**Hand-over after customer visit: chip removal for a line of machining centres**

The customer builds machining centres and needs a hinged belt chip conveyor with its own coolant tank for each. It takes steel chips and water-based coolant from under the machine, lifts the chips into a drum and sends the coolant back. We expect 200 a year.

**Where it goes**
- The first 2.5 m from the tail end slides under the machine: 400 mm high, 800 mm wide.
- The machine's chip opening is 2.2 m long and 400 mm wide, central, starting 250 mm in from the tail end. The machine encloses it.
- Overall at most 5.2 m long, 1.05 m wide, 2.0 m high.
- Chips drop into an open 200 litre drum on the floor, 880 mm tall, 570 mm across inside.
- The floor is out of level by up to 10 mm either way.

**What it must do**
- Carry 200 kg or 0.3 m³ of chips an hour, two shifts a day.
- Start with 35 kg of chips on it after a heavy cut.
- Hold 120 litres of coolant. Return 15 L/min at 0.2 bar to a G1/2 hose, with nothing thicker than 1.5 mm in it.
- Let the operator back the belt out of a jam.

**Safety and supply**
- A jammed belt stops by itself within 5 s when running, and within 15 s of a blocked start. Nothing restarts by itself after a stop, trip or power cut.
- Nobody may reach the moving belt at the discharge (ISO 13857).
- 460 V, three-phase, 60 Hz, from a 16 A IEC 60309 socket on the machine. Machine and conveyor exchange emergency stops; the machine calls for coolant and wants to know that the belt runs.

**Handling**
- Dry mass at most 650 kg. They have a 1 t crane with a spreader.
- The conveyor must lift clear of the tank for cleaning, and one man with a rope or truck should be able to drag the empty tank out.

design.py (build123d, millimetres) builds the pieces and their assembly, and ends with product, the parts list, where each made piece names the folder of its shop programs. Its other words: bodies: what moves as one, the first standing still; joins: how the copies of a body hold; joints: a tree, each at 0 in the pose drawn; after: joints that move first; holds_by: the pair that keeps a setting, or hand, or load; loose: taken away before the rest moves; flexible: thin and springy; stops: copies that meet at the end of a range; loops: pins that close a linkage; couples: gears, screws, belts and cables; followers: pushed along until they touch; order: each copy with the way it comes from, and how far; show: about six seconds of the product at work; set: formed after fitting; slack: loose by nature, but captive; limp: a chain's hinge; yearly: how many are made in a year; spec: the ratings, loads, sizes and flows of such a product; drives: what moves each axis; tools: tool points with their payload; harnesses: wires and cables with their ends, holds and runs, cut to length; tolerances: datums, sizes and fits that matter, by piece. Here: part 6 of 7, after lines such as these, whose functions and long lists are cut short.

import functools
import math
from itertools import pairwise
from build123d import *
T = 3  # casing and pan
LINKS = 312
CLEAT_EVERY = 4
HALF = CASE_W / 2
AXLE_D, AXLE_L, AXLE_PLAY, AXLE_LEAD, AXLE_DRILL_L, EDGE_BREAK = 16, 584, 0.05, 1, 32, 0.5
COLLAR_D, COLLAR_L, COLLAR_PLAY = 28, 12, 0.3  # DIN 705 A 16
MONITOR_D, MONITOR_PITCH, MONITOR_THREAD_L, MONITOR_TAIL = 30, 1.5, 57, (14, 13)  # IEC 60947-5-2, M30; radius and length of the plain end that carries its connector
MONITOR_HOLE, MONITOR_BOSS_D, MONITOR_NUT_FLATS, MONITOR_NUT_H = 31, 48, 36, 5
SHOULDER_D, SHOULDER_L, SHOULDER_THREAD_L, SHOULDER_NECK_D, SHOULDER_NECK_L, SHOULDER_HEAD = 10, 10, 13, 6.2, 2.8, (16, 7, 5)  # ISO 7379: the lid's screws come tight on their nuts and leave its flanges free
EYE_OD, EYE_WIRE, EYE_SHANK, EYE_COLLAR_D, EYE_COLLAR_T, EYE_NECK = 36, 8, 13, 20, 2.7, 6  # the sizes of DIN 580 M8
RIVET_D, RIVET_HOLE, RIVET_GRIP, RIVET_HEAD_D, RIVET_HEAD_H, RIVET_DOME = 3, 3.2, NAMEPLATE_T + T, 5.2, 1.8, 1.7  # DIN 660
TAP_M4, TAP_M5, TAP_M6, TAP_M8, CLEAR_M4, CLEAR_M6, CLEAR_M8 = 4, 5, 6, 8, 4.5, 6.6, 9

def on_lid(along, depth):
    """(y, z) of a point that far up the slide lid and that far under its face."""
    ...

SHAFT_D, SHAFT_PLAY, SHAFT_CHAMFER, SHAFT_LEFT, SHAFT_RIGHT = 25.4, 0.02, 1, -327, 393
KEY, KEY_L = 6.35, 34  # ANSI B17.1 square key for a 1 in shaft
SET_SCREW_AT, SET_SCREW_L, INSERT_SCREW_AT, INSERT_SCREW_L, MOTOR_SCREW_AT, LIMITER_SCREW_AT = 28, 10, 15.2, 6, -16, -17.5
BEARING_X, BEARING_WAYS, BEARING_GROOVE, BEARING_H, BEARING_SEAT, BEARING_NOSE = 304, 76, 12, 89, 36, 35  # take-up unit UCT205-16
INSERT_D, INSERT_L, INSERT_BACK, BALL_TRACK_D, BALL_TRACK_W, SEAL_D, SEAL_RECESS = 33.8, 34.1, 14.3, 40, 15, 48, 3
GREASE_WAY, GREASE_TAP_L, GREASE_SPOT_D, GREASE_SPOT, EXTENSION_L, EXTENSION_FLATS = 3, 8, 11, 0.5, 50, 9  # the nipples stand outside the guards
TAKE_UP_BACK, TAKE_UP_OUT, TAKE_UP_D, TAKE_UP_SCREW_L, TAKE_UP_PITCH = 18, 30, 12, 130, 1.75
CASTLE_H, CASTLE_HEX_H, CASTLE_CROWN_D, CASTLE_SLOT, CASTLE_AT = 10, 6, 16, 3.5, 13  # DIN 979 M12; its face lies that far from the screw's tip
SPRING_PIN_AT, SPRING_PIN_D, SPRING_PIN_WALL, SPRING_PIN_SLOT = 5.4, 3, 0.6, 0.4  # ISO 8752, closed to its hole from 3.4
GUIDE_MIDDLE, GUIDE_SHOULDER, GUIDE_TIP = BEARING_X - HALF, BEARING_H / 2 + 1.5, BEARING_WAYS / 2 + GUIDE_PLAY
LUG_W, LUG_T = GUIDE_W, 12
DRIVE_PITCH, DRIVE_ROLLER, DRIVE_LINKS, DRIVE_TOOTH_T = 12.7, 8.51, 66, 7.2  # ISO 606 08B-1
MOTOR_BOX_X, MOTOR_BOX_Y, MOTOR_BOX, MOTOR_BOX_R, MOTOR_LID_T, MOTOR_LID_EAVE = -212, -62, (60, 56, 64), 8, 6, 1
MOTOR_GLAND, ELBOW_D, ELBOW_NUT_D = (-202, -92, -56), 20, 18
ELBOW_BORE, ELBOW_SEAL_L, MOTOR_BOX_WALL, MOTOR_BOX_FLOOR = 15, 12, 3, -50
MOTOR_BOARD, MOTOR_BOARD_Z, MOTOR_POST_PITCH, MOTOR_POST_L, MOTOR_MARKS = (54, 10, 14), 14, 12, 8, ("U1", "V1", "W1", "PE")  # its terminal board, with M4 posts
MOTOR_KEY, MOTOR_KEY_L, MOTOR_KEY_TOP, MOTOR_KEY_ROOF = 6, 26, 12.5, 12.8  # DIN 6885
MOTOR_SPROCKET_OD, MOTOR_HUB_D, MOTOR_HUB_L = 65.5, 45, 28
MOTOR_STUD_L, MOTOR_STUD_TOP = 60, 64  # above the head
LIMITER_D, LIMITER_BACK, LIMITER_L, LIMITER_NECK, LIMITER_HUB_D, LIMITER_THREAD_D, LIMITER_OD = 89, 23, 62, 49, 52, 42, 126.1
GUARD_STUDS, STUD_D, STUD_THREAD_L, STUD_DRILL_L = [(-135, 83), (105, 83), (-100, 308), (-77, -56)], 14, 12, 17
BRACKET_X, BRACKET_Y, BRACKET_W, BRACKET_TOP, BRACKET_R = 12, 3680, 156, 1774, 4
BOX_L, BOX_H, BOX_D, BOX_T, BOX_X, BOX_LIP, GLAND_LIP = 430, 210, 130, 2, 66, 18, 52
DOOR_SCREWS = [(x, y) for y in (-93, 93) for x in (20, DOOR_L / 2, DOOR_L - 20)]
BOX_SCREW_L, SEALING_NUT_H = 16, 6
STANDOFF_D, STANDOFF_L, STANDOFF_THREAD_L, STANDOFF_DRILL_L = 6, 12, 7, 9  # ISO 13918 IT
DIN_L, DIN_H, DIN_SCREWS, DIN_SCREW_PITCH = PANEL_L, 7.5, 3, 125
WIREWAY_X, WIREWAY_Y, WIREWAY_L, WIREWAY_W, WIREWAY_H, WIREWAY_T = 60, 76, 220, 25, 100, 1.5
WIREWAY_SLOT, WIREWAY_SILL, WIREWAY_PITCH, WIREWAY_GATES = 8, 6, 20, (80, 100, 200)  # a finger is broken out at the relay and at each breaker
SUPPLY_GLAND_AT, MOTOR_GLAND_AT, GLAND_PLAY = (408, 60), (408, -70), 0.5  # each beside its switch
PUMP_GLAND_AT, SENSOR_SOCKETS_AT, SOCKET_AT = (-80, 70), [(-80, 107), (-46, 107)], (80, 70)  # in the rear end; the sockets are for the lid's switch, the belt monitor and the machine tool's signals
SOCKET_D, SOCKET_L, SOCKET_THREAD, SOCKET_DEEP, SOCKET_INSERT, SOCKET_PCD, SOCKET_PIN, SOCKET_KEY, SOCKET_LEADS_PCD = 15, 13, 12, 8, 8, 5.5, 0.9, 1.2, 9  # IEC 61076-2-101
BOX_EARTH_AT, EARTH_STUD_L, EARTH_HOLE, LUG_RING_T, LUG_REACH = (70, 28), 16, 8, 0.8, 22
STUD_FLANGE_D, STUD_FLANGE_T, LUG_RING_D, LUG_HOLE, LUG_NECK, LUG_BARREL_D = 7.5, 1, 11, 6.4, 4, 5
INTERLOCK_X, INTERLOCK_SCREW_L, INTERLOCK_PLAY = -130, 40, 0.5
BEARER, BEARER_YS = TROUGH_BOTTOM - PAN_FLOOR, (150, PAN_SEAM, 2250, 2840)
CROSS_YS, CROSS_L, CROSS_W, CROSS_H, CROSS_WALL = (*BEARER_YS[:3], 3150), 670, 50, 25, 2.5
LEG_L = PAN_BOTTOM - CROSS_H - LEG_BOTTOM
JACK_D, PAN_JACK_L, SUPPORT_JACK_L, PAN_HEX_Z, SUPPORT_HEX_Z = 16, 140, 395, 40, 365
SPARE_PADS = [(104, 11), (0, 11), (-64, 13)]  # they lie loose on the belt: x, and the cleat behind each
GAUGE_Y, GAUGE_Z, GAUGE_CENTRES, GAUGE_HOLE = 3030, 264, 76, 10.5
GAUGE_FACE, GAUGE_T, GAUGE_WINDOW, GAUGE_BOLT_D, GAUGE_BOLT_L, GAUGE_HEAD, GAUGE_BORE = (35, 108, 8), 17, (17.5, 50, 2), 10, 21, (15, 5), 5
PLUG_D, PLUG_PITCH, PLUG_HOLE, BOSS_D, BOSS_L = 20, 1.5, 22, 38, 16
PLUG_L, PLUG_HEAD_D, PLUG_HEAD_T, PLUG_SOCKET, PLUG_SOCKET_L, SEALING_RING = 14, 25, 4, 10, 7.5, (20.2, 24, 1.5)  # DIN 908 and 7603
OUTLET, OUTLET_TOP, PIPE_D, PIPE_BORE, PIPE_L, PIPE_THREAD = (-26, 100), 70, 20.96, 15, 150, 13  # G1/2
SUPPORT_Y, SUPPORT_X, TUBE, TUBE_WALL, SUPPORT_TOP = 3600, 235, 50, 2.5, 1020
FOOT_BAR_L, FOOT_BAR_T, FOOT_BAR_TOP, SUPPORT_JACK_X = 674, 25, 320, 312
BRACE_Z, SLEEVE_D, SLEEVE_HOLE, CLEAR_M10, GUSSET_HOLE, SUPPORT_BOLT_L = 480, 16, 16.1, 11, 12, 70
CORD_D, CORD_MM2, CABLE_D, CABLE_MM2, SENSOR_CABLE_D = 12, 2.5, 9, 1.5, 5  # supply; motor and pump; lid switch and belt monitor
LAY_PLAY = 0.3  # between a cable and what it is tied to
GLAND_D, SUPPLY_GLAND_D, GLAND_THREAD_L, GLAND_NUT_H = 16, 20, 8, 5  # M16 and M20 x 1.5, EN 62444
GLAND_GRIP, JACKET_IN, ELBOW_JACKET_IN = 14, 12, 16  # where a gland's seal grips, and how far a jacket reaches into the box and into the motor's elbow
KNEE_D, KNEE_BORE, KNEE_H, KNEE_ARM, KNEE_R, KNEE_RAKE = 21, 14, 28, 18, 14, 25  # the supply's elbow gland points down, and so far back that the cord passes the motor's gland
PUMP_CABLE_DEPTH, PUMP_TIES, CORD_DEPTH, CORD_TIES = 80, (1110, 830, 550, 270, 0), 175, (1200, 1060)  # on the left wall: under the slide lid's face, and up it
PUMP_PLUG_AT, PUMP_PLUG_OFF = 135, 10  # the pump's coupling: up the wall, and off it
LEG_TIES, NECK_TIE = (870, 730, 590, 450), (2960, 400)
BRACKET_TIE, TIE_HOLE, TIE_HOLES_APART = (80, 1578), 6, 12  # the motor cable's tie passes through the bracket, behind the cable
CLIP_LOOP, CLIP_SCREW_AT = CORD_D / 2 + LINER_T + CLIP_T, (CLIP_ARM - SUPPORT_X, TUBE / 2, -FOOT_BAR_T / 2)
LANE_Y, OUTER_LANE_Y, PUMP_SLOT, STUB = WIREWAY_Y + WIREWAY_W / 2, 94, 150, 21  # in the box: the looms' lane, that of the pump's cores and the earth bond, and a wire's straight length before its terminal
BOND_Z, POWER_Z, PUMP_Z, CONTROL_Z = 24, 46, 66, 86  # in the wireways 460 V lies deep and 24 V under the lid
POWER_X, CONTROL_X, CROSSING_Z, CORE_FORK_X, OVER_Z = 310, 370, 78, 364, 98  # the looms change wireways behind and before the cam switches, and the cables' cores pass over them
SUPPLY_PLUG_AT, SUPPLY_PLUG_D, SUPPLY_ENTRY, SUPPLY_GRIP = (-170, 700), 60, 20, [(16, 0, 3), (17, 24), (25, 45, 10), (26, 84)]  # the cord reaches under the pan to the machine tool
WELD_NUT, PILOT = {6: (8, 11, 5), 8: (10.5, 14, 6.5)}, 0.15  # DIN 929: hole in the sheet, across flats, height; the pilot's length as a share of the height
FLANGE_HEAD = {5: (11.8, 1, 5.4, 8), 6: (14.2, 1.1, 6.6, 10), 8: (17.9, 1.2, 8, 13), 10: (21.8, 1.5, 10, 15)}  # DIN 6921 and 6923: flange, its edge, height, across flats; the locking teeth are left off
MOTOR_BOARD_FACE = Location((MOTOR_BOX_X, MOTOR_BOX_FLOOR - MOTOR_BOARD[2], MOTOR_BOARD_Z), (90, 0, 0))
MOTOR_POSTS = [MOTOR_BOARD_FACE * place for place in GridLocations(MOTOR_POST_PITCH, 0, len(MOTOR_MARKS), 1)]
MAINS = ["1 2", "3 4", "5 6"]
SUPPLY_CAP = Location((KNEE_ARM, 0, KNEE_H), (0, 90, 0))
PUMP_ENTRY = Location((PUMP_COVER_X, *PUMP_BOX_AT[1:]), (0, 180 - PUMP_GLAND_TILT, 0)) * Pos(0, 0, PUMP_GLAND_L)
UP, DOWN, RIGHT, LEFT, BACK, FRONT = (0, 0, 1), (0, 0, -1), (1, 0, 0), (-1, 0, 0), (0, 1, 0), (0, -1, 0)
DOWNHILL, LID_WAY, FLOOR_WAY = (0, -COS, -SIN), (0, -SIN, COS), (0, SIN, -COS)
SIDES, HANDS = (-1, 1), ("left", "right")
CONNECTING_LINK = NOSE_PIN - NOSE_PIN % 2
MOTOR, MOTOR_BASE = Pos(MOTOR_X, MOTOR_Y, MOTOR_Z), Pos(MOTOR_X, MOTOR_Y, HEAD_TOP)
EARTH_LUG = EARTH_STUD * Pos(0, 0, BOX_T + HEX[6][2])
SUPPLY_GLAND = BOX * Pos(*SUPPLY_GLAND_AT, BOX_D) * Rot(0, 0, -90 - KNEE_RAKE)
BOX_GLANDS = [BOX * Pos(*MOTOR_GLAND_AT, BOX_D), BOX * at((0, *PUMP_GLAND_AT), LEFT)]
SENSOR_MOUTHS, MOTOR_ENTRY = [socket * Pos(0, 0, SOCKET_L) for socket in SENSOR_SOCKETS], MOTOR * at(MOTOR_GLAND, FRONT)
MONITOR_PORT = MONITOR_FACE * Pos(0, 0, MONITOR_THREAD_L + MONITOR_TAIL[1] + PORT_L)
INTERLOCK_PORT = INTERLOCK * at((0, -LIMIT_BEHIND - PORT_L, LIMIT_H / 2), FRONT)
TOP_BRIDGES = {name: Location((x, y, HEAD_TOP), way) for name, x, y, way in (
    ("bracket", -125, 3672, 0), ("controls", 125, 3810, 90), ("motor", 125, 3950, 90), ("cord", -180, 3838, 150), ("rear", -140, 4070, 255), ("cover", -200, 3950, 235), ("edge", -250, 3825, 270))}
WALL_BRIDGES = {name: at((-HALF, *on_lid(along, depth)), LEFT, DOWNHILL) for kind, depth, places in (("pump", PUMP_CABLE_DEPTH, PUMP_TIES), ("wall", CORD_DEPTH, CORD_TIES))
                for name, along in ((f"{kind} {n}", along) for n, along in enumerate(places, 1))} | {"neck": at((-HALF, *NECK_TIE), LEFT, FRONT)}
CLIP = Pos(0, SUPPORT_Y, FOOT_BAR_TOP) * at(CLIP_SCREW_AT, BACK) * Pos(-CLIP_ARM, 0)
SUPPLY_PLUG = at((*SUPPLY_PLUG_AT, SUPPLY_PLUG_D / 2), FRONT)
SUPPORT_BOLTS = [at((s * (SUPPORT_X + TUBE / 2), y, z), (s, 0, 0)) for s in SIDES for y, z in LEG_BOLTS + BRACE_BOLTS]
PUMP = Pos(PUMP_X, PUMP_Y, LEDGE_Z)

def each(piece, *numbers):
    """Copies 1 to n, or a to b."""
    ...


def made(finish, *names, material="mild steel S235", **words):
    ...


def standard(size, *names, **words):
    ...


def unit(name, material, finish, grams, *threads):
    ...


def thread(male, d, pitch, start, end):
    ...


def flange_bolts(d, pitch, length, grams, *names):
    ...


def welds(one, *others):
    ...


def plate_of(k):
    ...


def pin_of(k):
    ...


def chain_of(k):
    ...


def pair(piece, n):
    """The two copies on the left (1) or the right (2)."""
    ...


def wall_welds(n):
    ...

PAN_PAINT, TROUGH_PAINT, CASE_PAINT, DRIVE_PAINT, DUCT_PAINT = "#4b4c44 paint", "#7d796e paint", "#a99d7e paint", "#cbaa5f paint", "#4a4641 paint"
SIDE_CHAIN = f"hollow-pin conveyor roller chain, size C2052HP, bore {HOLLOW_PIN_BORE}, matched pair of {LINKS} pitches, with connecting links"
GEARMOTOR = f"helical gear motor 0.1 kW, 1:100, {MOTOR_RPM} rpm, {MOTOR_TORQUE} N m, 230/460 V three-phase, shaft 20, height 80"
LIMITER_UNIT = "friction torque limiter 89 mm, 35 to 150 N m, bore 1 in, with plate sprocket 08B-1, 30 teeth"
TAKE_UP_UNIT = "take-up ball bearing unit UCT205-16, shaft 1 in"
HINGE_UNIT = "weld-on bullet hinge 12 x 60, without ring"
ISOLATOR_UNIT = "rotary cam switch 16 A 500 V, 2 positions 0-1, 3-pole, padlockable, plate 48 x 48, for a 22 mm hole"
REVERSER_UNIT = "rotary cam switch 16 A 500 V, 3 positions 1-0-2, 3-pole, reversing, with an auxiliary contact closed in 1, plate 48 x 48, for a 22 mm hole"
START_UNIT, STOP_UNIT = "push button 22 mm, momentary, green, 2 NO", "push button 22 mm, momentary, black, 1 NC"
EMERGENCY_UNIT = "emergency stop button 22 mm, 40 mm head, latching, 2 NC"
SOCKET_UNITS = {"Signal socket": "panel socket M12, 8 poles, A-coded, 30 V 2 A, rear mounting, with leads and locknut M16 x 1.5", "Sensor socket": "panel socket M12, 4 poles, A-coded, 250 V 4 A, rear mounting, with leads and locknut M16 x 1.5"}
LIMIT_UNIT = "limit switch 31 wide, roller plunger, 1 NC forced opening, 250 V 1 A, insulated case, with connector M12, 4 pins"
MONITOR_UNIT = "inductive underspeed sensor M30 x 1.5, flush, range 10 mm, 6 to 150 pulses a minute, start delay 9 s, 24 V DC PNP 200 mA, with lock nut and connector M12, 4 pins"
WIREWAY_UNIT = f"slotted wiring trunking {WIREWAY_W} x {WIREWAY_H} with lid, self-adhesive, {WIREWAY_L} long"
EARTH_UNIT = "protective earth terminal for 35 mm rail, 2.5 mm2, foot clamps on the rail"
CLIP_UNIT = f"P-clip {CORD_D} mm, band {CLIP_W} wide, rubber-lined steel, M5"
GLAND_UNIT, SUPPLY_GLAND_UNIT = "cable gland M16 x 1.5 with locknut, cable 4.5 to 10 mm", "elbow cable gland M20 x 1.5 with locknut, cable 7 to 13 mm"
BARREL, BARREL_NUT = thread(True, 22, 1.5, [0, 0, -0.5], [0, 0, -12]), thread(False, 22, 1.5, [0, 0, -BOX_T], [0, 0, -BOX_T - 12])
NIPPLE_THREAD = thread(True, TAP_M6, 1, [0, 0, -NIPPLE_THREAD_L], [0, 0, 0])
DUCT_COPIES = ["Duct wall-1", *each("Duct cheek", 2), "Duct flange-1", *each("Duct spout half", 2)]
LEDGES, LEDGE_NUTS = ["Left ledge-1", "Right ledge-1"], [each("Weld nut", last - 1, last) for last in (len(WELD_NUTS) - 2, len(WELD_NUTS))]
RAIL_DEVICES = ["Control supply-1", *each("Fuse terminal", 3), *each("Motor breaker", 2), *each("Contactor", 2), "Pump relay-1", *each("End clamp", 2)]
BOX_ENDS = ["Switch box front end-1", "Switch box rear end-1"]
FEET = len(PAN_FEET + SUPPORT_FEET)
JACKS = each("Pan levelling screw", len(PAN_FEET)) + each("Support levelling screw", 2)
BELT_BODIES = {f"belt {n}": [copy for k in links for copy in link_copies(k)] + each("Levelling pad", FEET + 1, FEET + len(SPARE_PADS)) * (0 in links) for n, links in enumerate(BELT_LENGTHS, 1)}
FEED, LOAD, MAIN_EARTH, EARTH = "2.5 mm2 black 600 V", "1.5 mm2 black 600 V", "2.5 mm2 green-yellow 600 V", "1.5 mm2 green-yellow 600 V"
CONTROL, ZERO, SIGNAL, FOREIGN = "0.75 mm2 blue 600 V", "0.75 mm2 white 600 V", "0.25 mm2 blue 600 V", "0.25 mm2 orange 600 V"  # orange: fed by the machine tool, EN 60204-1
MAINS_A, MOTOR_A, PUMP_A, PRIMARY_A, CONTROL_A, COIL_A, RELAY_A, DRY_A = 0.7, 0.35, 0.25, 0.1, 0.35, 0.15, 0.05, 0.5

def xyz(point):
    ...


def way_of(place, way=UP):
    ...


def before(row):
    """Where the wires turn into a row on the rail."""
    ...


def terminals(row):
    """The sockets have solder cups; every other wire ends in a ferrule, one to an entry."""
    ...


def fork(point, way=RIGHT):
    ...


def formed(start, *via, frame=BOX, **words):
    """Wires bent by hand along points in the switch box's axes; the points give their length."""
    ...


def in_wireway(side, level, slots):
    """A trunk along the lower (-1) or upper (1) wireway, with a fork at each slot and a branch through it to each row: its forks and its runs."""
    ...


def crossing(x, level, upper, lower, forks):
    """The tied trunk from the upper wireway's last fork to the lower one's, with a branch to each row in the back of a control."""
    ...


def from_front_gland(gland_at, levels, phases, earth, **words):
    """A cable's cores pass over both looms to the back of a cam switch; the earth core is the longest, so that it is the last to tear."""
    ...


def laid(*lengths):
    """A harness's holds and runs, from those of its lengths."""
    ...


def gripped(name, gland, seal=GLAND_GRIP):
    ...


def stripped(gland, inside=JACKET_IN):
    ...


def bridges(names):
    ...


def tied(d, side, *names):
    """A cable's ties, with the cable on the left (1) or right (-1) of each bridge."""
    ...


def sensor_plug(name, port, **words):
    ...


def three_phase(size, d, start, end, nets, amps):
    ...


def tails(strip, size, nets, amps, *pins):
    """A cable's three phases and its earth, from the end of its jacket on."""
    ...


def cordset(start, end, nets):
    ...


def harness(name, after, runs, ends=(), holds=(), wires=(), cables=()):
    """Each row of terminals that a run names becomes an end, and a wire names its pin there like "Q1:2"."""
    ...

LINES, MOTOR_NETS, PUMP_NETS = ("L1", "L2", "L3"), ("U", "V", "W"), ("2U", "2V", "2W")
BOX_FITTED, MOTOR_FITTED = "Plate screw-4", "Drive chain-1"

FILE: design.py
POWER_LOOM = harness("Power loom", BOX_FITTED, **laid(
    in_wireway(1, POWER_Z, {150: ["K2 1 3 5"], 198: ["Q1 1a 1b 3a 3b 5a 5b"], 230: ["K1 1 3 5"], 270: ["F2 1", "F3 1"]}),
    crossing(POWER_X, POWER_Z, "upper 270", "lower 287", {40: ["Q0 2 4 6"], -40: ["S1 1 3 5"]}),
    in_wireway(-1, POWER_Z, {107: ["Q2 2 4 6"], 198: ["Q1 2 4 6"], 230: ["K1 2 4 6"], 270: ["F2 2", "F3 2"], 287: ["X3 2"]}),
    ({}, [formed("upper 150", (104, LANE_Y, POWER_Z), (104, 66, 60), "Q2 1a 1b 3a 3b 5b"), formed("lower 107", (40, -LANE_Y, POWER_Z), (40, -66, 56), (40, -66, 88), "G1 PE L1 L2")])),
    wires=[*(wire for n, (top, bottom) in enumerate(map(str.split, MAINS), 1) for wire in (
               (f"1L{n}", f"Q0:{bottom}", f"Q1:{top}b", FEED, MAINS_A), (f"1L{n}", f"Q1:{top}a", f"Q2:{top}b", FEED, PUMP_A + PRIMARY_A),
               (f"2L{n}", f"Q1:{bottom}", f"K1:{top}", LOAD, MOTOR_A), (f"3L{n}", f"K1:{bottom}", f"S1:{top}", LOAD, MOTOR_A), (f"4L{n}", f"Q2:{bottom}", f"K2:{top}", LOAD, PUMP_A))),
           ("1L1", "Q2:1a", "F2:1", FEED, PRIMARY_A), ("1L2", "Q2:3a", "F3:1", FEED, PRIMARY_A), ("5L1", "F2:2", "G1:L1", LOAD, PRIMARY_A), ("5L2", "F3:2", "G1:L2", LOAD, PRIMARY_A), ("PE", "X3:2", "G1:PE", EARTH, 0)])

CONTROL_LOOM = harness("Control loom", BOX_FITTED, **laid(
    in_wireway(1, CONTROL_Z, {40: ["G1 24V 0Va 0Vb"], 70: ["K3 13 A1a A1b 23"], 109: ["Q2 13b"], 170: ["K2 A1"], 198: ["Q1 13a 13b"], 250: ["K1 23", "K1 13 A1"], 285: ["F1 1", "X3 1"]}),
    crossing(CONTROL_X, CONTROL_Z, "upper 285", "lower 285", {26: ["S2 11a 11b 21"], 4: ["S2 12 22"], -19: ["S4 13a 13b 23", "S1 13"], -41: ["S4 14 24", "S1 14"], -64: ["S3 11", "S3 12"]}),
    in_wireway(-1, CONTROL_Z, {56: [], 70: ["K3 14 A2a A2b 24"], 107: ["Q2 14a 14b"], 170: ["K2 A2a A2b"], 196: ["Q1 14a"], 250: ["K1 24", "K1 14a 14b A2a A2b"], 285: ["F1 2"]}),
    ({}, [formed("upper 40", (22, *SOCKET_AT), "X4 1 2 3 4 5 6 7 8"), formed("lower 56", (26, -78, 105), "X5 1 2"), formed("lower 56", (32, -70, 108), (28, -46, 108), "X6 1 3 4")])),
    wires=[("24V", "G1:24V", "F1:1", CONTROL, CONTROL_A), ("10", "F1:2", "X4:1", SIGNAL, CONTROL_A), ("11", "X4:2", "S2:11a", SIGNAL, CONTROL_A),  # the fuse, then the machine tool's emergency stop
           ("12", "S2:12", "S3:11", CONTROL, COIL_A + RELAY_A), ("13", "S3:12", "Q1:13b", CONTROL, COIL_A + RELAY_A), ("13", "Q1:13a", "Q2:13b", CONTROL, RELAY_A),  # this emergency stop and the stop button cut both branches
           ("14", "Q1:14a", "X5:1", CONTROL, COIL_A), ("15", "X5:2", "S4:13a", CONTROL, COIL_A), ("17", "S4:14", "K1:14a", CONTROL, COIL_A),  # belt: breaker, lid and start
           ("15", "S4:13b", "S1:13", CONTROL, COIL_A), ("16", "S1:14", "K1:13", CONTROL, COIL_A),  # K1 holds itself in only forward
           ("17", "K1:14b", "X6:1", CONTROL, COIL_A), ("18", "X6:4", "K1:A1", CONTROL, COIL_A),  # and only while the cleats pass the monitor
           ("20", "Q2:14b", "S4:23", CONTROL, RELAY_A), ("21", "S4:24", "K3:A1b", CONTROL, RELAY_A),  # pump: start sets K3
           ("20", "Q2:14a", "K3:13", CONTROL, RELAY_A), ("21", "K3:14", "K3:A1a", CONTROL, RELAY_A),  # which holds itself in behind the breaker
           ("11", "S2:11b", "X4:5", SIGNAL, COIL_A), ("22", "X4:6", "K3:23", SIGNAL, COIL_A), ("23", "K3:24", "K2:A1", CONTROL, COIL_A),  # the machine tool's call for coolant passes K3
           ("0V", "K2:A2a", "G1:0Vb", ZERO, CONTROL_A), ("0V", "K1:A2b", "K2:A2b", ZERO, COIL_A + RELAY_A), ("0V", "K1:A2a", "K3:A2a", ZERO, RELAY_A), ("0V", "K3:A2b", "X6:3", ZERO, RELAY_A),
           ("0V>PE", "G1:0Va", "X3:1", EARTH, 0),
           ("30", "S2:21", "X4:3", FOREIGN, DRY_A), ("31", "S2:22", "X4:4", FOREIGN, DRY_A),  # dry contacts for the machine tool: emergency stop
           ("32", "K1:23", "X4:7", FOREIGN, DRY_A), ("33", "K1:24", "X4:8", FOREIGN, DRY_A)])  # and belt running

EARTH_BOND = harness(
    "Earth bond", "Earth ring terminal-1",
    ends={"X2 1": terminals("X2 1") | {"after": BOX_FITTED},
          "stud": {"on": "Earth stud-1", "drawn": "Earth ring terminal-1", "by": "ring M6", "at": xyz(EARTH_LUG * Pos(LUG_REACH, 0, LUG_RING_T)), "out": way_of(EARTH_LUG, RIGHT)}},
    runs=[formed("stud", (422, BOX_EARTH_AT[0], 68), (400, OUTER_LANE_Y, 68), (CONTROL_X, OUTER_LANE_Y, BOND_Z), (before("X2 1").X, OUTER_LANE_Y, BOND_Z), before("X2 1"), "X2 1")],
    wires=[("PE", "stud.1", "X2:1", MAIN_EARTH, 0)])

# The cord is 5 m long. Its cores stay live with the isolator off, so they have a sleeve.
SUPPLY_CORD = harness("Supply cord", "Supply plug-1", **laid(
    from_front_gland(SUPPLY_GLAND_AT, [BOX_D + KNEE_H, OVER_Z], "Q0 1 3 5", "X1 1", cover="orange sleeve"),
    ({"gland": gripped("Supply gland-1", SUPPLY_GLAND * SUPPLY_CAP), **tied(CORD_D, 1, "cord", "wall 1", "wall 2"),
      **{f"leg {n}": {"tie": "Support leg-1", "at": [-SUPPORT_X, SUPPORT_Y + (TUBE + CORD_D) / 2 + LAY_PLAY, z], "along": DOWN} for n, z in enumerate(LEG_TIES, 1)},
      "clip": {"by": "Cable clip liner-1", "at": xyz(CLIP * Pos(0, 0, CLIP_LOOP)), "along": DOWN, "after": "Clip bolt-1"}},
     [["jacket", GLAND_GRIP, "gland", 230, (-100, 3765, 1600), "cord", 325, (-250, 3875, 1570), (-305, 3860, 1535), (-295, 3800, 1495), "wall 1", 141, "wall 2",
       450, (-293, 3650, 1180), (-255, 3650, 1000), "leg 1", 141, "leg 2", 141, "leg 3", 141, "leg 4", 143, "clip", 3260, (-SUPPORT_X, 3630, 60), (-SUPPORT_X, 3540, 7), (-170, 3200, 7), (-170, 900, 7), "plug"]])),
    ends={"jacket": stripped(SUPPLY_GLAND * SUPPLY_CAP, 0), "plug": {"on": "Supply plug-1", "by": "screw", "at": xyz(SUPPLY_PLUG * Pos(0, 0, SUPPLY_ENTRY)), "out": way_of(SUPPLY_PLUG, DOWN)}},
    wires=tails("jacket", CORD_MM2, LINES, MAINS_A, "Q0:1", "Q0:3", "Q0:5", "X1:1"), cables=[three_phase(CORD_MM2, CORD_D, "plug", "jacket", LINES, MAINS_A)])

# The length before the elbow is left free, for the motor's travel on its studs.
MOTOR_CABLE = harness("Motor cable", "Emergency stop contacts-1", **laid(
    from_front_gland(MOTOR_GLAND_AT, [OVER_Z], "S1 2 4 6", "X1 2"),
    ({"gland": gripped("Cable gland-1", BOX_GLANDS[0]), **tied(CABLE_D, -1, "bracket", "controls", "motor"),
      "corner": {"tie": "Switch bracket-1", "at": [BRACKET_TIE[0], BRACKET_Y - CABLE_D / 2 - LAY_PLAY, BRACKET_TIE[1]], "along": RIGHT},
      "elbow": gripped("Gearmotor-1", MOTOR_ENTRY, -ELBOW_SEAL_L / 2) | {"after": MOTOR_FITTED}},
     [["jacket", JACKET_IN + GLAND_GRIP, "gland", 295, (-140, 3720, 1590), (-180, 3738, 1565), (-215, 3702, 1554), (-180, 3666, 1554), "bracket", 212, "corner", 168, (130, 3715, 1564), "controls",
       141, "motor", 165, "elbow", ELBOW_JACKET_IN - ELBOW_SEAL_L / 2, "elbow jacket"],
      formed("elbow jacket", (MOTOR_GLAND[0], MOTOR_BOX_Y, MOTOR_GLAND[2]), (MOTOR_GLAND[0], MOTOR_BOX_Y, 2 * MOTOR_BOX_WALL - MOTOR_BOX[2] / 2), "M1", frame=MOTOR)])),
    ends={"jacket": stripped(BOX_GLANDS[0]), "elbow jacket": stripped(MOTOR_ENTRY, ELBOW_JACKET_IN),
          "M1": {"on": "Gearmotor-1", "by": "ring M4", "at": xyz(MOTOR * MOTOR_BOARD_FACE), "out": way_of(MOTOR, DOWN), "row": way_of(MOTOR * MOTOR_BOARD_FACE), "after": MOTOR_FITTED,
                 "pins": {mark: xyz(MOTOR * post) for mark, post in zip(MOTOR_MARKS, MOTOR_POSTS)}}},
    wires=tails("jacket", CABLE_MM2, MOTOR_NETS, MOTOR_A, "S1:2", "S1:4", "S1:6", "X1:2") + tails("elbow jacket", CABLE_MM2, MOTOR_NETS, MOTOR_A, *(f"M1.{mark}" for mark in MOTOR_MARKS)),
    cables=[three_phase(CABLE_MM2, CABLE_D, "jacket", "elbow jacket", MOTOR_NETS, MOTOR_A)])

# The conveyor lifts out of the pan, and the pump stays: a coupling parts them, well above the coolant, with its sockets on the live side.
PUMP_COUPLING = {"by": "M12 power 4", "keyed": "S-coded, 630 V (IEC 61076-2-111)", "at": xyz((-HALF - PUMP_PLUG_OFF, *on_lid(PUMP_PLUG_AT, PUMP_CABLE_DEPTH + (T + CABLE_D) / 2)))}
PUMP_CABLE = harness(
    "Pump cable", BOX_FITTED,
    ends={"jacket": stripped(BOX_GLANDS[1]), "socket": PUMP_COUPLING | {"out": [-c for c in DOWNHILL], "mates": "Pump lead.plug"}},
    holds={"gland": gripped("Cable gland-2", BOX_GLANDS[1]), "fork": fork((PUMP_SLOT, -OUTER_LANE_Y, PUMP_Z)),
           **tied(CABLE_D, 1, "rear", "cover", "edge"), **tied(CABLE_D, -1, "pump 1", "pump 2", "pump 3", "pump 4")},
    runs=[formed("jacket", (2 * JACKET_IN, *PUMP_GLAND_AT), (44, -OUTER_LANE_Y, PUMP_Z), "fork") | {"in": "Wireway-1"},
          formed("fork", (PUMP_SLOT, WIREWAY_SLOT / 2 - WIREWAY_Y, PUMP_Z), before("K2 2 4 6"), "K2 2 4 6"),
          formed("fork", (before("X2 2").X, -OUTER_LANE_Y, PUMP_Z), before("X2 2"), "X2 2") | {"in": "Wireway-1"},
          ["jacket", JACKET_IN + GLAND_GRIP, "gland", 280, (-44, 4195, 1590), (-95, 4195, 1592), (-125, 4140, 1588), "rear", 135, "cover", 140, "edge", 295, (-280, 3745, 1556), (-300, 3700, 1515), "pump 1",
           281, "pump 2", 281, "pump 3", 281, "pump 4", 95, "socket"]],
    wires=tails("jacket", CABLE_MM2, PUMP_NETS, PUMP_A, "K2:2", "K2:4", "K2:6", "X2:2"), cables=[three_phase(CABLE_MM2, CABLE_D, "jacket", "socket", PUMP_NETS, PUMP_A)])
PUMP_LEAD = harness(
    "Pump lead", "Anchor bolt-4",
    ends={"plug": PUMP_COUPLING | {"out": DOWNHILL, "mates": "Pump cable.socket"}, "M2": {"on": "Coolant pump-1", "by": "lead", "at": xyz(PUMP * PUMP_ENTRY), "out": way_of(PUMP_ENTRY)}},
    holds=tied(CABLE_D, -1, "pump 5", "neck"),
    runs=[["plug", 85, "pump 5", 130, "neck", 186, (-308, 2860, 402), "M2"]], cables=[three_phase(CABLE_MM2, CABLE_D, "plug", "M2", PUMP_NETS, PUMP_A)])

LID_KEY, MONITOR_KEY = "yellow marker rings on plug and socket", "blue marker rings on plug and socket"  # if they are swapped, the pins close no circuit and the belt stands
LID_CORDSET = harness(
    "Lid switch cordset", "Sensor socket nut-2",
    ends={"box": sensor_plug("Sensor socket-1", SENSOR_MOUTHS[0], keyed=LID_KEY, exit=LEFT), "S5": sensor_plug("Limit switch body-1", INTERLOCK_PORT, keyed=LID_KEY)},
    runs=[["box", 130, (-115, 4160, 1568), "S5"]], cables=[cordset("box", "S5", {1: "14", 2: "15"})])
MONITOR_CORDSET = harness(
    "Belt monitor cordset", "Sensor socket nut-2",
    ends={"box": sensor_plug("Sensor socket-2", SENSOR_MOUTHS[1], keyed=MONITOR_KEY, exit=LEFT), "B1": sensor_plug("Belt monitor-1", MONITOR_PORT, keyed=MONITOR_KEY, exit=LEFT)},
    holds=tied(SENSOR_CABLE_D, -1, "rear", "cover", "wall 1", "wall 2"),
    runs=[["box", 165, (-135, 4140, 1612), "rear", 139, "cover", 290, (-280, 3900, 1552), (-293, 3850, 1510), "wall 1", 141, "wall 2", 260, (-291, 3680, 1220), (-265, 3725, 1130), "B1"]],
    cables=[cordset("box", "B1", {1: "17", 3: "0V", 4: "18"})])

product = {
    "name": "hinged belt chip conveyor",
    "yearly": 200,
    "pieces": {
        **made(PAN_PAINT, "Pan", "Pan tail length", "Pull hook", "Pan front", "Pan rear", "Pan deck", "Left ledge", "Right ledge", "Trough bearer", "Pan cross member",
               "Drain boss", "Sump floor", "Sump wall", "Sump lid", "Sump post", "Screen guide", "Support leg", "Support brace", "Support sleeve"),

        **made(PAN_PAINT, "Pan leg", threads=[thread(False, JACK_D, 2, [0, 0, 0], [0, 0, LEG_L])]),
        **made(PAN_PAINT, "Foot bar", threads=[thread(False, JACK_D, 2, [s * SUPPORT_JACK_X, 0, 0], [s * SUPPORT_JACK_X, 0, -FOOT_BAR_T]) for s in SIDES]),
        **made(TROUGH_PAINT, "Left trough side", "Right trough side", "Trough floor", "Tail cover", "Anchor lug", "Lifting ear", "Trough cover", "Hood", "Chain skirt", "Cross tie"),
        **made(CASE_PAINT, "Left incline side", "Right incline side", "Incline floor", "Chute", "Chute end", "Head top", "Eye pad", "Slide lid", "Flip lid", "Nose panel", "Lid cam", "Support gusset", "Take up guide", "Belt guard", "Bearing cover",
               "Motor bearer", "Guard post", "Guard spacer", "Inner chain guard", "Guard stud", "Front chain guard", "Upper guard rim", "Lower guard rim", "Tie bridge"),
        **made(CASE_PAINT, "Take up lug", threads=[thread(False, TAKE_UP_D, TAKE_UP_PITCH, [GUIDE_MIDDLE, 0, LUG_T], [GUIDE_MIDDLE, 0, 0])]),
        **made(CASE_PAINT, "Monitor boss", threads=[thread(False, MONITOR_D, MONITOR_PITCH, [0, 0, 0], [0, 0, BOSS_L])]),
        **made("aluminium", "Nameplate", material="aluminium 5052-H32"),
        **made("stainless steel", "Sump screen", "Pump strainer", material="stainless steel 304"),
        **made(DRIVE_PAINT, "Switch bracket", "Cover boss"),
        **made(DRIVE_PAINT, "Switch box", "Switch box front end", "Switch box rear end", "Switch box cover", material="steel DC01"),
        **made("zinc steel", "Mounting plate", material="galvanised steel DX51D"),
        **made("black foam", "Switch box gasket", material="foam"),
        **made(DUCT_PAINT, "Duct wall", "Duct cheek", "Duct flange", "Duct spout half"),
        **made("#5c5a57 paint", "Levelling pad", material="cast iron"),
        **made("steel", "Trough rail", "Carrying rail", "Return rail", "Carrying hold down", "Return hold down", "Trough side guide", "Incline side guide", material="structural steel S355"),
        **made("steel", "Head shaft", "Master pin", material="steel C45"),
        **made("steel", "Tail axle", material="hardened shaft steel"),
        **made("blackened steel", "Tail wheel", "Belt sprocket", material="steel C45"),
        **made("blackened steel", "Outer hinge plate", "Inner hinge plate", "Cleat", material="steel DC01"),
        "Belt pin": {"folder": "belt_pin", "material": "cold-heading steel C10C", "finish": "steel", "set": True},  # rivet wire, whose ends flatten cold without splitting
        "Side chain roller links": unit(SIDE_CHAIN, "steel", "blackened steel", 110),
        "Side chain pin links": unit(SIDE_CHAIN, "steel", "blackened steel", 48),
        "Cotter pin": {**unit("opened split pin ISO1234 1.6 x 10, in 5 mm pin", "mild steel", "zinc steel", 0.2), "flexible": True},  # soft wire that is bent open, not sprung
        "Gearmotor": unit(GEARMOTOR, "aluminium and steel", DRIVE_PAINT, 6930),
        "Gearmotor lid": unit(GEARMOTOR, "aluminium and steel", DRIVE_PAINT, 70),
        "Gearmotor shaft": unit(GEARMOTOR, "steel C45", "steel", 250),
        "Motor sprocket": unit("finished-bore sprocket 08B-1, 15 teeth, bore 20, keyway 6, one set screw", "steel C45", "steel", 340, thread(False, 6, 1, [MOTOR_HUB_D / 2, 0, MOTOR_SCREW_AT], [MOTOR_KEY_ROOF, 0, MOTOR_SCREW_AT])),
        "Torque limiter": unit(LIMITER_UNIT, "steel", "zinc steel", 1900, thread(False, 6, 1, [-LIMITER_HUB_D / 2, 0, LIMITER_SCREW_AT], [-SHAFT_D / 2, 0, LIMITER_SCREW_AT])),
        "Drive chain": unit(f"roller chain 08B-1, simplex, {DRIVE_LINKS} pitches, with connecting link", "steel", "steel", 580),
        "Take up bearing housing": unit(TAKE_UP_UNIT, "cast iron", "grey paint", 700, thread(False, TAP_M6, 1, [0, BEARING_NOSE - GREASE_SPOT, 0], [0, BEARING_NOSE - GREASE_SPOT - GREASE_TAP_L, 0])),
        "Grease extension": unit(f"grease nipple extension M6, {EXTENSION_L} long, hexagon {EXTENSION_FLATS}", "steel", "zinc steel", 24,
                                 NIPPLE_THREAD, thread(False, TAP_M6, 1, [0, 0, EXTENSION_L], [0, 0, EXTENSION_L - GREASE_TAP_L])),
        "Grease nipple": unit("grease nipple M6, DIN 71412 A, straight", "zinc steel", "zinc steel", 3.1, NIPPLE_THREAD),
        "Take up bearing insert": unit(TAKE_UP_UNIT, "bearing steel 100Cr6", "steel", 150, thread(False, 6, 1, [INSERT_D / 2, 0, INSERT_SCREW_AT], [SHAFT_D / 2, 0, INSERT_SCREW_AT])),
        "Take up screw": unit(f"hexagon bolt M12 x {TAKE_UP_SCREW_L}, ISO 4017, with cross hole {SPRING_PIN_D} in its end", "steel", "zinc steel", 130, thread(True, TAKE_UP_D, TAKE_UP_PITCH, [0, 0, 0], [0, 0, -TAKE_UP_SCREW_L])),
        "Take up castle nut": unit("thin castle nut DIN979 M12", "steel", "zinc steel", 10, thread(False, TAKE_UP_D, TAKE_UP_PITCH, [0, 0, 0], [0, 0, CASTLE_H])),
        "Take up spring pin": {**unit(f"slotted spring pin ISO 8752 {SPRING_PIN_D} x {CASTLE_CROWN_D}, heavy duty", "spring steel", "blackened steel", 0.5), "flexible": True},
        "Shaft key": unit(f"parallel key 1/4 x 1/4 in, {KEY_L} mm long, round ends", "steel C45", "steel", 10),
        "Tail bush": unit("solid bronze bush ISO 4379 16 x 22 x 25, with grease groove", "phosphor bronze", "bronze", 38),
        "Tail seal": unit("rotary shaft seal 16 x 22 x 4, lip without spring, nbr", "rubber NBR", "black rubber", 1.2),
        "Thrust washer": unit("bronze thrust washer 16 x 30 x 1.5", "phosphor bronze", "bronze", 6.6),
        "Tail grease nipple": unit("grease nipple M6, DIN 71412 C, 90 degrees", "zinc steel", "zinc steel", 8.3, NIPPLE_THREAD),
        "Axle collar": unit("set collar DIN705 A 16", "free-cutting steel", "zinc steel", 36, thread(False, 6, 1, [COLLAR_D / 2, 0, 0], [AXLE_D / 2, 0, 0])),
        "Axle circlip": {**unit("shaft circlip DIN 471 16 x 1, groove 15.2 x 1.1", "spring steel", "blackened spring steel", 0.76), "flexible": True},
        "Lifting link": unit("master link DIN 5688-3 A 8, 8 x 60 x 35, grade 8, 800 kg", "alloy steel", "blackened steel", 75),
        "Eye bolt": unit("high-tensile eye bolt M8, grade 8, 300 kg at any angle, eye 36 x 20", "forged alloy steel 42CrMo4", "zinc steel", 47, thread(True, TAP_M8, 1.25, [0, 0, -EYE_SHANK], [0, 0, 0])),
        **{name: unit(f"hexagon weld nut DIN929 M{d}, unplated", "mild steel S235", "steel", grams, thread(False, d, pitch, [0, 0, -PILOT * WELD_NUT[d][2]], [0, 0, WELD_NUT[d][2]]))
           for name, d, pitch, grams in (("Weld nut", TAP_M6, 1, 3), ("Lid weld nut", TAP_M8, 1.25, 6))},
        "Cross member plug": unit("tube end plug or cap, plug for tube 50 x 25 x 1-2.5", "polyethylene", "black plastic", 8.3),
        "Support leg plug": unit("tube end plug or cap, plug for tube 50 x 50 x 1-2.5", "polyethylene", "black plastic", 14.3),
        "Hinge pin half": unit(HINGE_UNIT, "mild steel S235", CASE_PAINT, 32),
        "Hinge socket half": unit(HINGE_UNIT, "mild steel S235", CASE_PAINT, 19),
        "Coolant pump": unit("coolant immersion pump 20 L/min, 90 deep, 60 W, 230/460 V three-phase, with lead and M12 power plug", "cast iron and aluminium", "#3b3e46 paint", 5500,
                             thread(False, PIPE_D, 1.814, [*OUTLET, OUTLET_TOP], [*OUTLET, OUTLET_TOP - PIPE_THREAD - 2])),
        "Riser pipe": unit(f"pipe nipple G1/2 x {PIPE_L}", "steel", "zinc steel", 190, thread(True, PIPE_D, 1.814, [0, 0, 0], [0, 0, PIPE_THREAD + 2])),  # its top is threaded too, for the machine tool's hose
        "Level gauge": unit("oil level gauge 76 mm centres, M10", "aluminium and clear pa6", "aluminium", 113, *(thread(True, GAUGE_BOLT_D, 1.5, [0, s * GAUGE_CENTRES / 2, 0], [0, s * GAUGE_CENTRES / 2, -GAUGE_BOLT_L]) for s in SIDES)),
        "Drain plug": unit("screw plug DIN908 M20x1.5, steel, hexagon socket 10", "mild steel S235", "zinc steel", 42, thread(True, PLUG_D, PLUG_PITCH, [0, 0, -1.5 * PLUG_PITCH], [0, 0, -PLUG_L])),
        "Drain sealing ring": unit("sealing ring DIN7603 A 20 x 24 x 1.5, copper", "copper", "copper", 2),
        "DIN rail": unit(f"top-hat rail EN 60715 35 x 7.5, {DIN_L} long", "steel", "zinc steel", 105),
        "Motor breaker": unit("motor protection circuit breaker 3-pole 500 V, overload 0.25 to 0.4 A, with front auxiliary contact 1 NO", "PA6-GF30 V0", "light grey plastic", 265),
        "Contactor": unit("contactor 3-pole 9 A with auxiliary contacts 2 NO, coil 24 V DC 3 W with suppressor", "PA6-GF30 V0", "light grey plastic", 245),
        "Pump relay": unit("control relay for 35 mm rail, 2 NO, coil 24 V DC 2 W, 17.5 wide", "PA6-GF30 V0", "light grey plastic", 110),
        "Belt monitor": unit(MONITOR_UNIT, "stainless steel and pbt", "stainless steel", 190, thread(True, MONITOR_D, MONITOR_PITCH, [0, 0, 0], [0, 0, MONITOR_THREAD_L])),  # fitted with thread sealant
        "Belt monitor nut": unit(MONITOR_UNIT, "stainless steel", "stainless steel", 17, thread(False, MONITOR_D, MONITOR_PITCH, [0, 0, 0], [0, 0, MONITOR_NUT_H])),
        "Control supply": unit("power supply for 35 mm rail, two-phase 380 to 500 V in, 24 V DC 3.75 A out, current limited, 55 x 90 x 84", "PC V0", "grey plastic", 320),
        "Wireway": unit(WIREWAY_UNIT, "PVC", "grey plastic", 68),
        "Wireway lid": unit(WIREWAY_UNIT, "PVC", "grey plastic", 12),
        "Plate standoff": unit(f"weld stud with inside thread M4, {STANDOFF_D} x {STANDOFF_L}, ISO 13918 IT, steel 4.8, copper plated", "mild steel S235", "copper", 2,
                               thread(False, TAP_M4, 0.7, [0, 0, STANDOFF_L], [0, 0, STANDOFF_L - STANDOFF_THREAD_L])),
        **{name: unit(kind, "PA6-GF30 V0", "black plastic", 8, thread(True, GLAND_D, 1.5, [0, 0, -BOX_T], [0, 0, GLAND_NUT_H]), thread(False, SOCKET_THREAD, 1, [0, 0, SOCKET_L], [0, 0, SOCKET_L - SOCKET_DEEP]))
           for name, kind in SOCKET_UNITS.items()},
        "Socket cap": unit("blind cap M12 x 1 for panel socket, with sealing ring", "PA6", "black plastic", 2, thread(True, SOCKET_THREAD, 1, [0, 0, 0], [0, 0, -SOCKET_DEEP])),
        **{f"{name} nut": unit(kind, "PA6", "black plastic", 1.3, thread(False, GLAND_D, 1.5, [0, 0, 0], [0, 0, GLAND_NUT_H])) for name, kind in SOCKET_UNITS.items()},
        "Earth terminal": unit(EARTH_UNIT, "PA6-GF30 V0", "green plastic", 4),
        "Earth terminal bar": unit(EARTH_UNIT, "brass", "tin", 16),
        "Fuse terminal": unit("fuse terminal for 35 mm rail with fuse 5 x 20, 1 A, 500 V", "PA6-GF30 V0", "black plastic", 15),
        "End clamp": unit("snap-on end clamp for 35 mm rail, 6 wide", "PA6-GF30 V0", "grey plastic", 4),
        "Earth stud": unit("weld stud M6 x 16, ISO 13918 PT, steel 4.8, copper plated", "mild steel S235", "copper", 3.7, thread(True, 6, 1, [0, 0, STUD_FLANGE_T], [0, 0, EARTH_STUD_L])),
        "Earth ring terminal": unit("crimp ring lug for M6 stud and 2.5 mm2 core, tinned", "copper", "tin", 1.2),
        "Earth lock washer": unit("toothed lock washer DIN6797 A M6", "spring steel", "zinc steel", 0.3),
        "Main switch plate": unit(ISOLATOR_UNIT, "PA6", "yellow plastic", 17, BARREL),
        "Main switch body": unit(ISOLATOR_UNIT, "PA6-GF30 V0", "black plastic", 80, BARREL_NUT),
        "Main switch knob": unit(ISOLATOR_UNIT, "PA6", "red plastic", 18),
        "Main switch terminals": unit(ISOLATOR_UNIT, "brass", "brass", 17),
        "Reversing switch plate": unit(REVERSER_UNIT, "PA6", "grey plastic", 16, BARREL),
        "Reversing switch body": unit(REVERSER_UNIT, "PA6-GF30 V0", "black plastic", 85, BARREL_NUT),
        "Reversing switch knob": unit(REVERSER_UNIT, "PA6", "black plastic", 18),
        "Reversing switch terminals": unit(REVERSER_UNIT, "brass", "brass", 17),
        "Start button bezel": unit(START_UNIT, "PA6", "black plastic", 10, BARREL),
        "Start button contacts": unit(START_UNIT, "PA6-GF30 V0", "grey plastic", 25, BARREL_NUT),
        "Start button cap": unit(START_UNIT, "PC", "green plastic", 3),
        "Stop button bezel": unit(STOP_UNIT, "PA6", "black plastic", 10, BARREL),
        "Stop button contacts": unit(STOP_UNIT, "PA6-GF30 V0", "grey plastic", 25, BARREL_NUT),
        "Stop button cap": unit(STOP_UNIT, "PC", "black plastic", 3),
        "Emergency stop bezel": unit(EMERGENCY_UNIT, "PA6", "yellow plastic", 10, BARREL),
        "Emergency stop contacts": unit(EMERGENCY_UNIT, "PA6-GF30 V0", "grey plastic", 35, BARREL_NUT),
        "Emergency stop head": unit(EMERGENCY_UNIT, "PA6", "red plastic", 14),
        "Limit switch body": unit(LIMIT_UNIT, "PA6-GF30 V0", "red plastic", 60),
        "Limit switch plunger": unit(LIMIT_UNIT, "stainless steel", "steel", 10),
        **{name: unit(f"serrated flange nut M{d}, class 8, zinc plated, DIN 6923", "steel, class 8", "zinc steel", grams, thread(False, d, pitch, [0, 0, 0], [0, 0, FLANGE_HEAD[d][2]]))
           for name, d, pitch, grams in (("Motor nut", TAP_M8, 1.25, 7.9), ("Support nut", 10, 1.5, 13))},
        "Box sealing nut": unit("sealing lock nut M6, hexagon 10, with a sealing ring in its face", "steel", "zinc steel", 2.6, thread(False, TAP_M6, 1, [0, 0, 0], [0, 0, SEALING_NUT_H])),
        **{name: unit(kind, "PA6", "black plastic", grams, thread(True, d, 1.5, [0, 0, 0], [0, 0, -GLAND_THREAD_L]))
           for name, kind, d, grams in (("Cable gland", GLAND_UNIT, GLAND_D, 6), ("Supply gland", SUPPLY_GLAND_UNIT, SUPPLY_GLAND_D, 20))},
        **{name: unit(kind, "PA6", "black plastic", grams, thread(False, d, 1.5, [0, 0, 0], [0, 0, GLAND_NUT_H]))
           for name, kind, d, grams in (("Gland nut", GLAND_UNIT, GLAND_D, 1.3), ("Supply gland nut", SUPPLY_GLAND_UNIT, SUPPLY_GLAND_D, 1.6))},
        "Cable clip": unit(CLIP_UNIT, "zinc steel", "zinc steel", 5.9),
        "Cable clip liner": unit(CLIP_UNIT, "rubber", "black rubber", 1.3),
        "Supply plug": unit("industrial plug IEC 60309, 3P+E, 16 A, 480 V", "PA6", "black plastic", 140),
        "Lid screw": unit("shoulder screw 10 x 10, M8, ISO 7379, 12.9", "alloy steel 12.9", "blackened steel", 20.4, thread(True, TAP_M8, 1.25, [0, 0, -SHOULDER_NECK_L], [0, 0, -SHOULDER_THREAD_L])),
        **flange_bolts(5, 0.8, 12, 4.3, "Clip bolt"),
        **flange_bolts(6, 1, 10, 7.1, "Inner guard bolt", "Front guard bolt"),
        **flange_bolts(6, 1, 12, 7.5, "Bearing cover bolt"),
        **flange_bolts(6, 1, 16, 8.2, "Belt guard bolt", "Pump bolt", "Sump lid bolt"),
        **flange_bolts(6, 1, 20, 8.9, "Anchor bolt"),  # their teeth cut the paint: the front two bond the pan to the earthed casing, the rear two the trough cover to the pan
        **flange_bolts(10, 1.5, SUPPORT_BOLT_L, 58, "Support bolt"),
        **standard("ISO7089 M12", "Take up washer"),
        **standard(f"ISO4762 M4x{INTERLOCK_SCREW_L}", "Limit switch screw"),
        **standard("ISO7380 M4x8", "DIN rail screw", "Plate screw", "Box cover screw"),
        **standard(f"ISO7380 M6x{BOX_SCREW_L}", "Box screw"),
        **standard(f"ISO4026 M6x{SET_SCREW_L}", "Hub set screw"),  # all set screws are fitted with thread lock
        **standard(f"ISO4026 M6x{INSERT_SCREW_L}", "Bearing set screw", "Collar set screw"),
        **standard("ISO4032 M6", "Earth nut"),
        **standard("ISO4035 M8", "Stud lock nut"),
        **standard("ISO10511 M4", "Limit switch nut"),
        **standard("ISO4032 M10", "Gauge nut"),
        **standard("ISO4032 M12", "Take up jam nut"),
        **standard("ISO4032 M16", "Levelling weld nut", "Levelling lock nut", finish="blackened steel"),
        **standard("ISO7089 M5", "Master washer"),
        **standard(f"RIVET {RIVET_D}x{RIVET_GRIP}", "Nameplate rivet"),
        **standard(f"ROD M8x{MOTOR_STUD_L}", "Motor stud"),
        **standard(f"ROD M16x{PAN_JACK_L}", "Pan levelling screw", finish="blackened steel"),
        **standard(f"ROD M16x{SUPPORT_JACK_L}", "Support levelling screw", finish="blackened steel"),
    },
    "bodies": {
        "frame": ["Pan-1"],
        "take-up": [*each("Take up bearing housing", 2), *each("Grease extension", 2), *each("Grease nipple", 2)],
        "head shaft": ["Head shaft-1", *each("Shaft key", 3), *each("Belt sprocket", 2), *each("Hub set screw", 3), *each("Take up bearing insert", 2), *each("Bearing set screw", 2), "Torque limiter-1"],
        "motor shaft": ["Gearmotor shaft-1", "Motor sprocket-1", "Hub set screw-4"],
        **{f"{side} take-up screw": [f"Take up {piece}-{n}" for piece in ("screw", "castle nut", "washer", "spring pin")] for n, side in enumerate(HANDS, 1)},
        **{f"{side} jam nut": [f"Take up jam nut-{n}"] for n, side in enumerate(HANDS, 1)},
        **{f"{side} tail wheel": [f"Tail wheel-{n}", f"Tail bush-{n}", *pair("Tail seal", n)] for n, side in enumerate(HANDS, 1)},
        **{f"{side} lifting link": [f"Lifting link-{n}"] for n, side in enumerate(HANDS, 1)},
        "flip lid": ["Flip lid-1", "Lid cam-1", *each("Hinge socket half", 2)],
        "interlock": ["Limit switch plunger-1"],
        "isolator": ["Main switch knob-1"],
        "reverser": ["Reversing switch knob-1"],
        "start button": ["Start button cap-1"],
        "stop button": ["Stop button cap-1"],
        "emergency stop": ["Emergency stop head-1"],
        "duct": DUCT_COPIES,
        **BELT_BODIES,
    },
    # Pan and sump are MIG seam welded and leak tested, the casing's rails stitched, the screen's guides on their outer side only; the switch box is TIG welded shut at its corners and round its bosses.
    # The incline's floor, the hold-downs and the skirts are set off the rails on gauge blocks for welding.
    # Cleats are spot welded, weld nuts projection welded and the earth stud and standoffs stud welded. Weldments are painted before anything is screwed to them.
    "joins": [
        *welds("Pan-1", "Pan tail length-1", "Pan rear-1", "Pan deck-1", *LEDGES, *each("Trough bearer", 2, len(BEARER_YS)), *each("Pan cross member", 2, len(CROSS_YS)), "Sump floor-1", "Sump wall-1"),
        *welds("Pan tail length-1", "Pan front-1", *LEDGES, *each("Trough bearer", 2), *each("Pan cross member", 2)),
        *welds("Pan front-1", "Pull hook-1"),
        *([ledge, nut, "weld"] for ledge, nuts in zip(LEDGES, LEDGE_NUTS) for nut in nuts),
        *([member, plug, "press"] for member, plug in zip(2 * each("Pan cross member", len(CROSS_YS)), each("Cross member plug", 2 * len(CROSS_YS)))),
        *([f"Support leg-{n}", f"Support leg plug-{n}", "press"] for n in (1, 2)),
        *welds("Pan-1", "Drain boss-1", *each("Screen guide", 2)), ["Sump screen-1", "Pan-1", "rests"], ["Pump strainer-1", "Sump floor-1", "rests"],
        *welds("Sump wall-1", "Sump floor-1", *each("Sump post", 2)), *welds("Sump floor-1", "Drain boss-2"),
        *([f"Pan cross member-{k // 2 + 1}", f"Pan leg-{k + 1}", "weld"] for k in range(2 * len(CROSS_YS))),
        *([jack, nut, "weld"] for jack, nut in zip(JACKS, each("Levelling weld nut", FEET))),
        *([jack, pad, "rests"] for jack, pad in zip(JACKS, each("Levelling pad", FEET))),
        *wall_welds(1), *wall_welds(2),
        *welds("Incline floor-1", "Trough floor-1", *each("Support gusset", 4), "Monitor boss-1", "Chute-1"), *welds("Chute-1", "Chute end-1"),
        *([f"Anchor lug-{2 * n - 1}", f"Lifting ear-{n}", "weld"] for n in (1, 2)),
        *(["Slide lid-1", under, "rests"] for under in ("Head top-1", "Left incline side-1", "Right incline side-1")),
        *welds("Head top-1", *each("Eye pad", 2), *each("Motor bearer", 2), "Switch bracket-1", *each("Hinge pin half", 2)),
        *welds("Right incline side-1", *each("Guard post", 2), *each("Guard spacer", 2)),
        *welds("Head top-1", *bridges(TOP_BRIDGES)), *welds("Left incline side-1", *bridges(WALL_BRIDGES)),
        *welds("Flip lid-1", "Lid cam-1", *each("Hinge socket half", 2)),
        *welds("Support leg-1", "Foot bar-1", "Support brace-1"), *welds("Support leg-2", "Foot bar-1", "Support brace-2"),
        *([f"Support {('leg', 'brace')[k // 2 % 2]}-{k // 4 + 1}", f"Support sleeve-{k + 1}", "weld"] for k in range(len(SUPPORT_BOLTS))),
        *welds("Inner chain guard-1", *each("Guard stud", len(GUARD_STUDS))),
        *welds("Front chain guard-1", "Upper guard rim-1", "Lower guard rim-1"),
        *welds("Switch box-1", *BOX_ENDS, *each("Cover boss", len(DOOR_SCREWS)), *each("Plate standoff", 4)),
        *welds("Duct wall-1", *each("Duct cheek", 2), "Duct flange-1"), *welds("Duct flange-1", *each("Duct spout half", 2)),
        *([f"Tail wheel-{n}", inside, "press"] for n in (1, 2) for inside in (f"Tail bush-{n}", *pair("Tail seal", n))),
        *([f"Take up screw-{n}", f"Take up spring pin-{n}", "press"] for n in (1, 2)),
        *([device, "DIN rail-1", "snap"] for device in RAIL_DEVICES + each("Earth terminal", 3)), *([f"Wireway lid-{n}", f"Wireway-{n}", "snap"] for n in (1, 2)),
        ["Switch bracket-1", "Earth stud-1", "weld"], ["Switch box cover-1", "Switch box gasket-1", "glue"], *(["Switch box-1", way, "glue"] for way in each("Wireway", 2)),
        *([plate_of(k), f"Cleat-{k // CLEAT_EVERY + 1}", "weld"] for k in range(0, LINKS, CLEAT_EVERY)),
        *([pin_of(k), chain_of(k - k % 2), "stake"] for k in range(LINKS) if k - k % 2 != CONNECTING_LINK),  # the flattened ends hold the pins endwise only; they turn freely in the chains
        *([f"Levelling pad-{FEET + n}", plate_of(cleat * CLEAT_EVERY + k), "rests"] for n, (_, cleat) in enumerate(SPARE_PADS, 1) for k in (1, 2)),
    ],
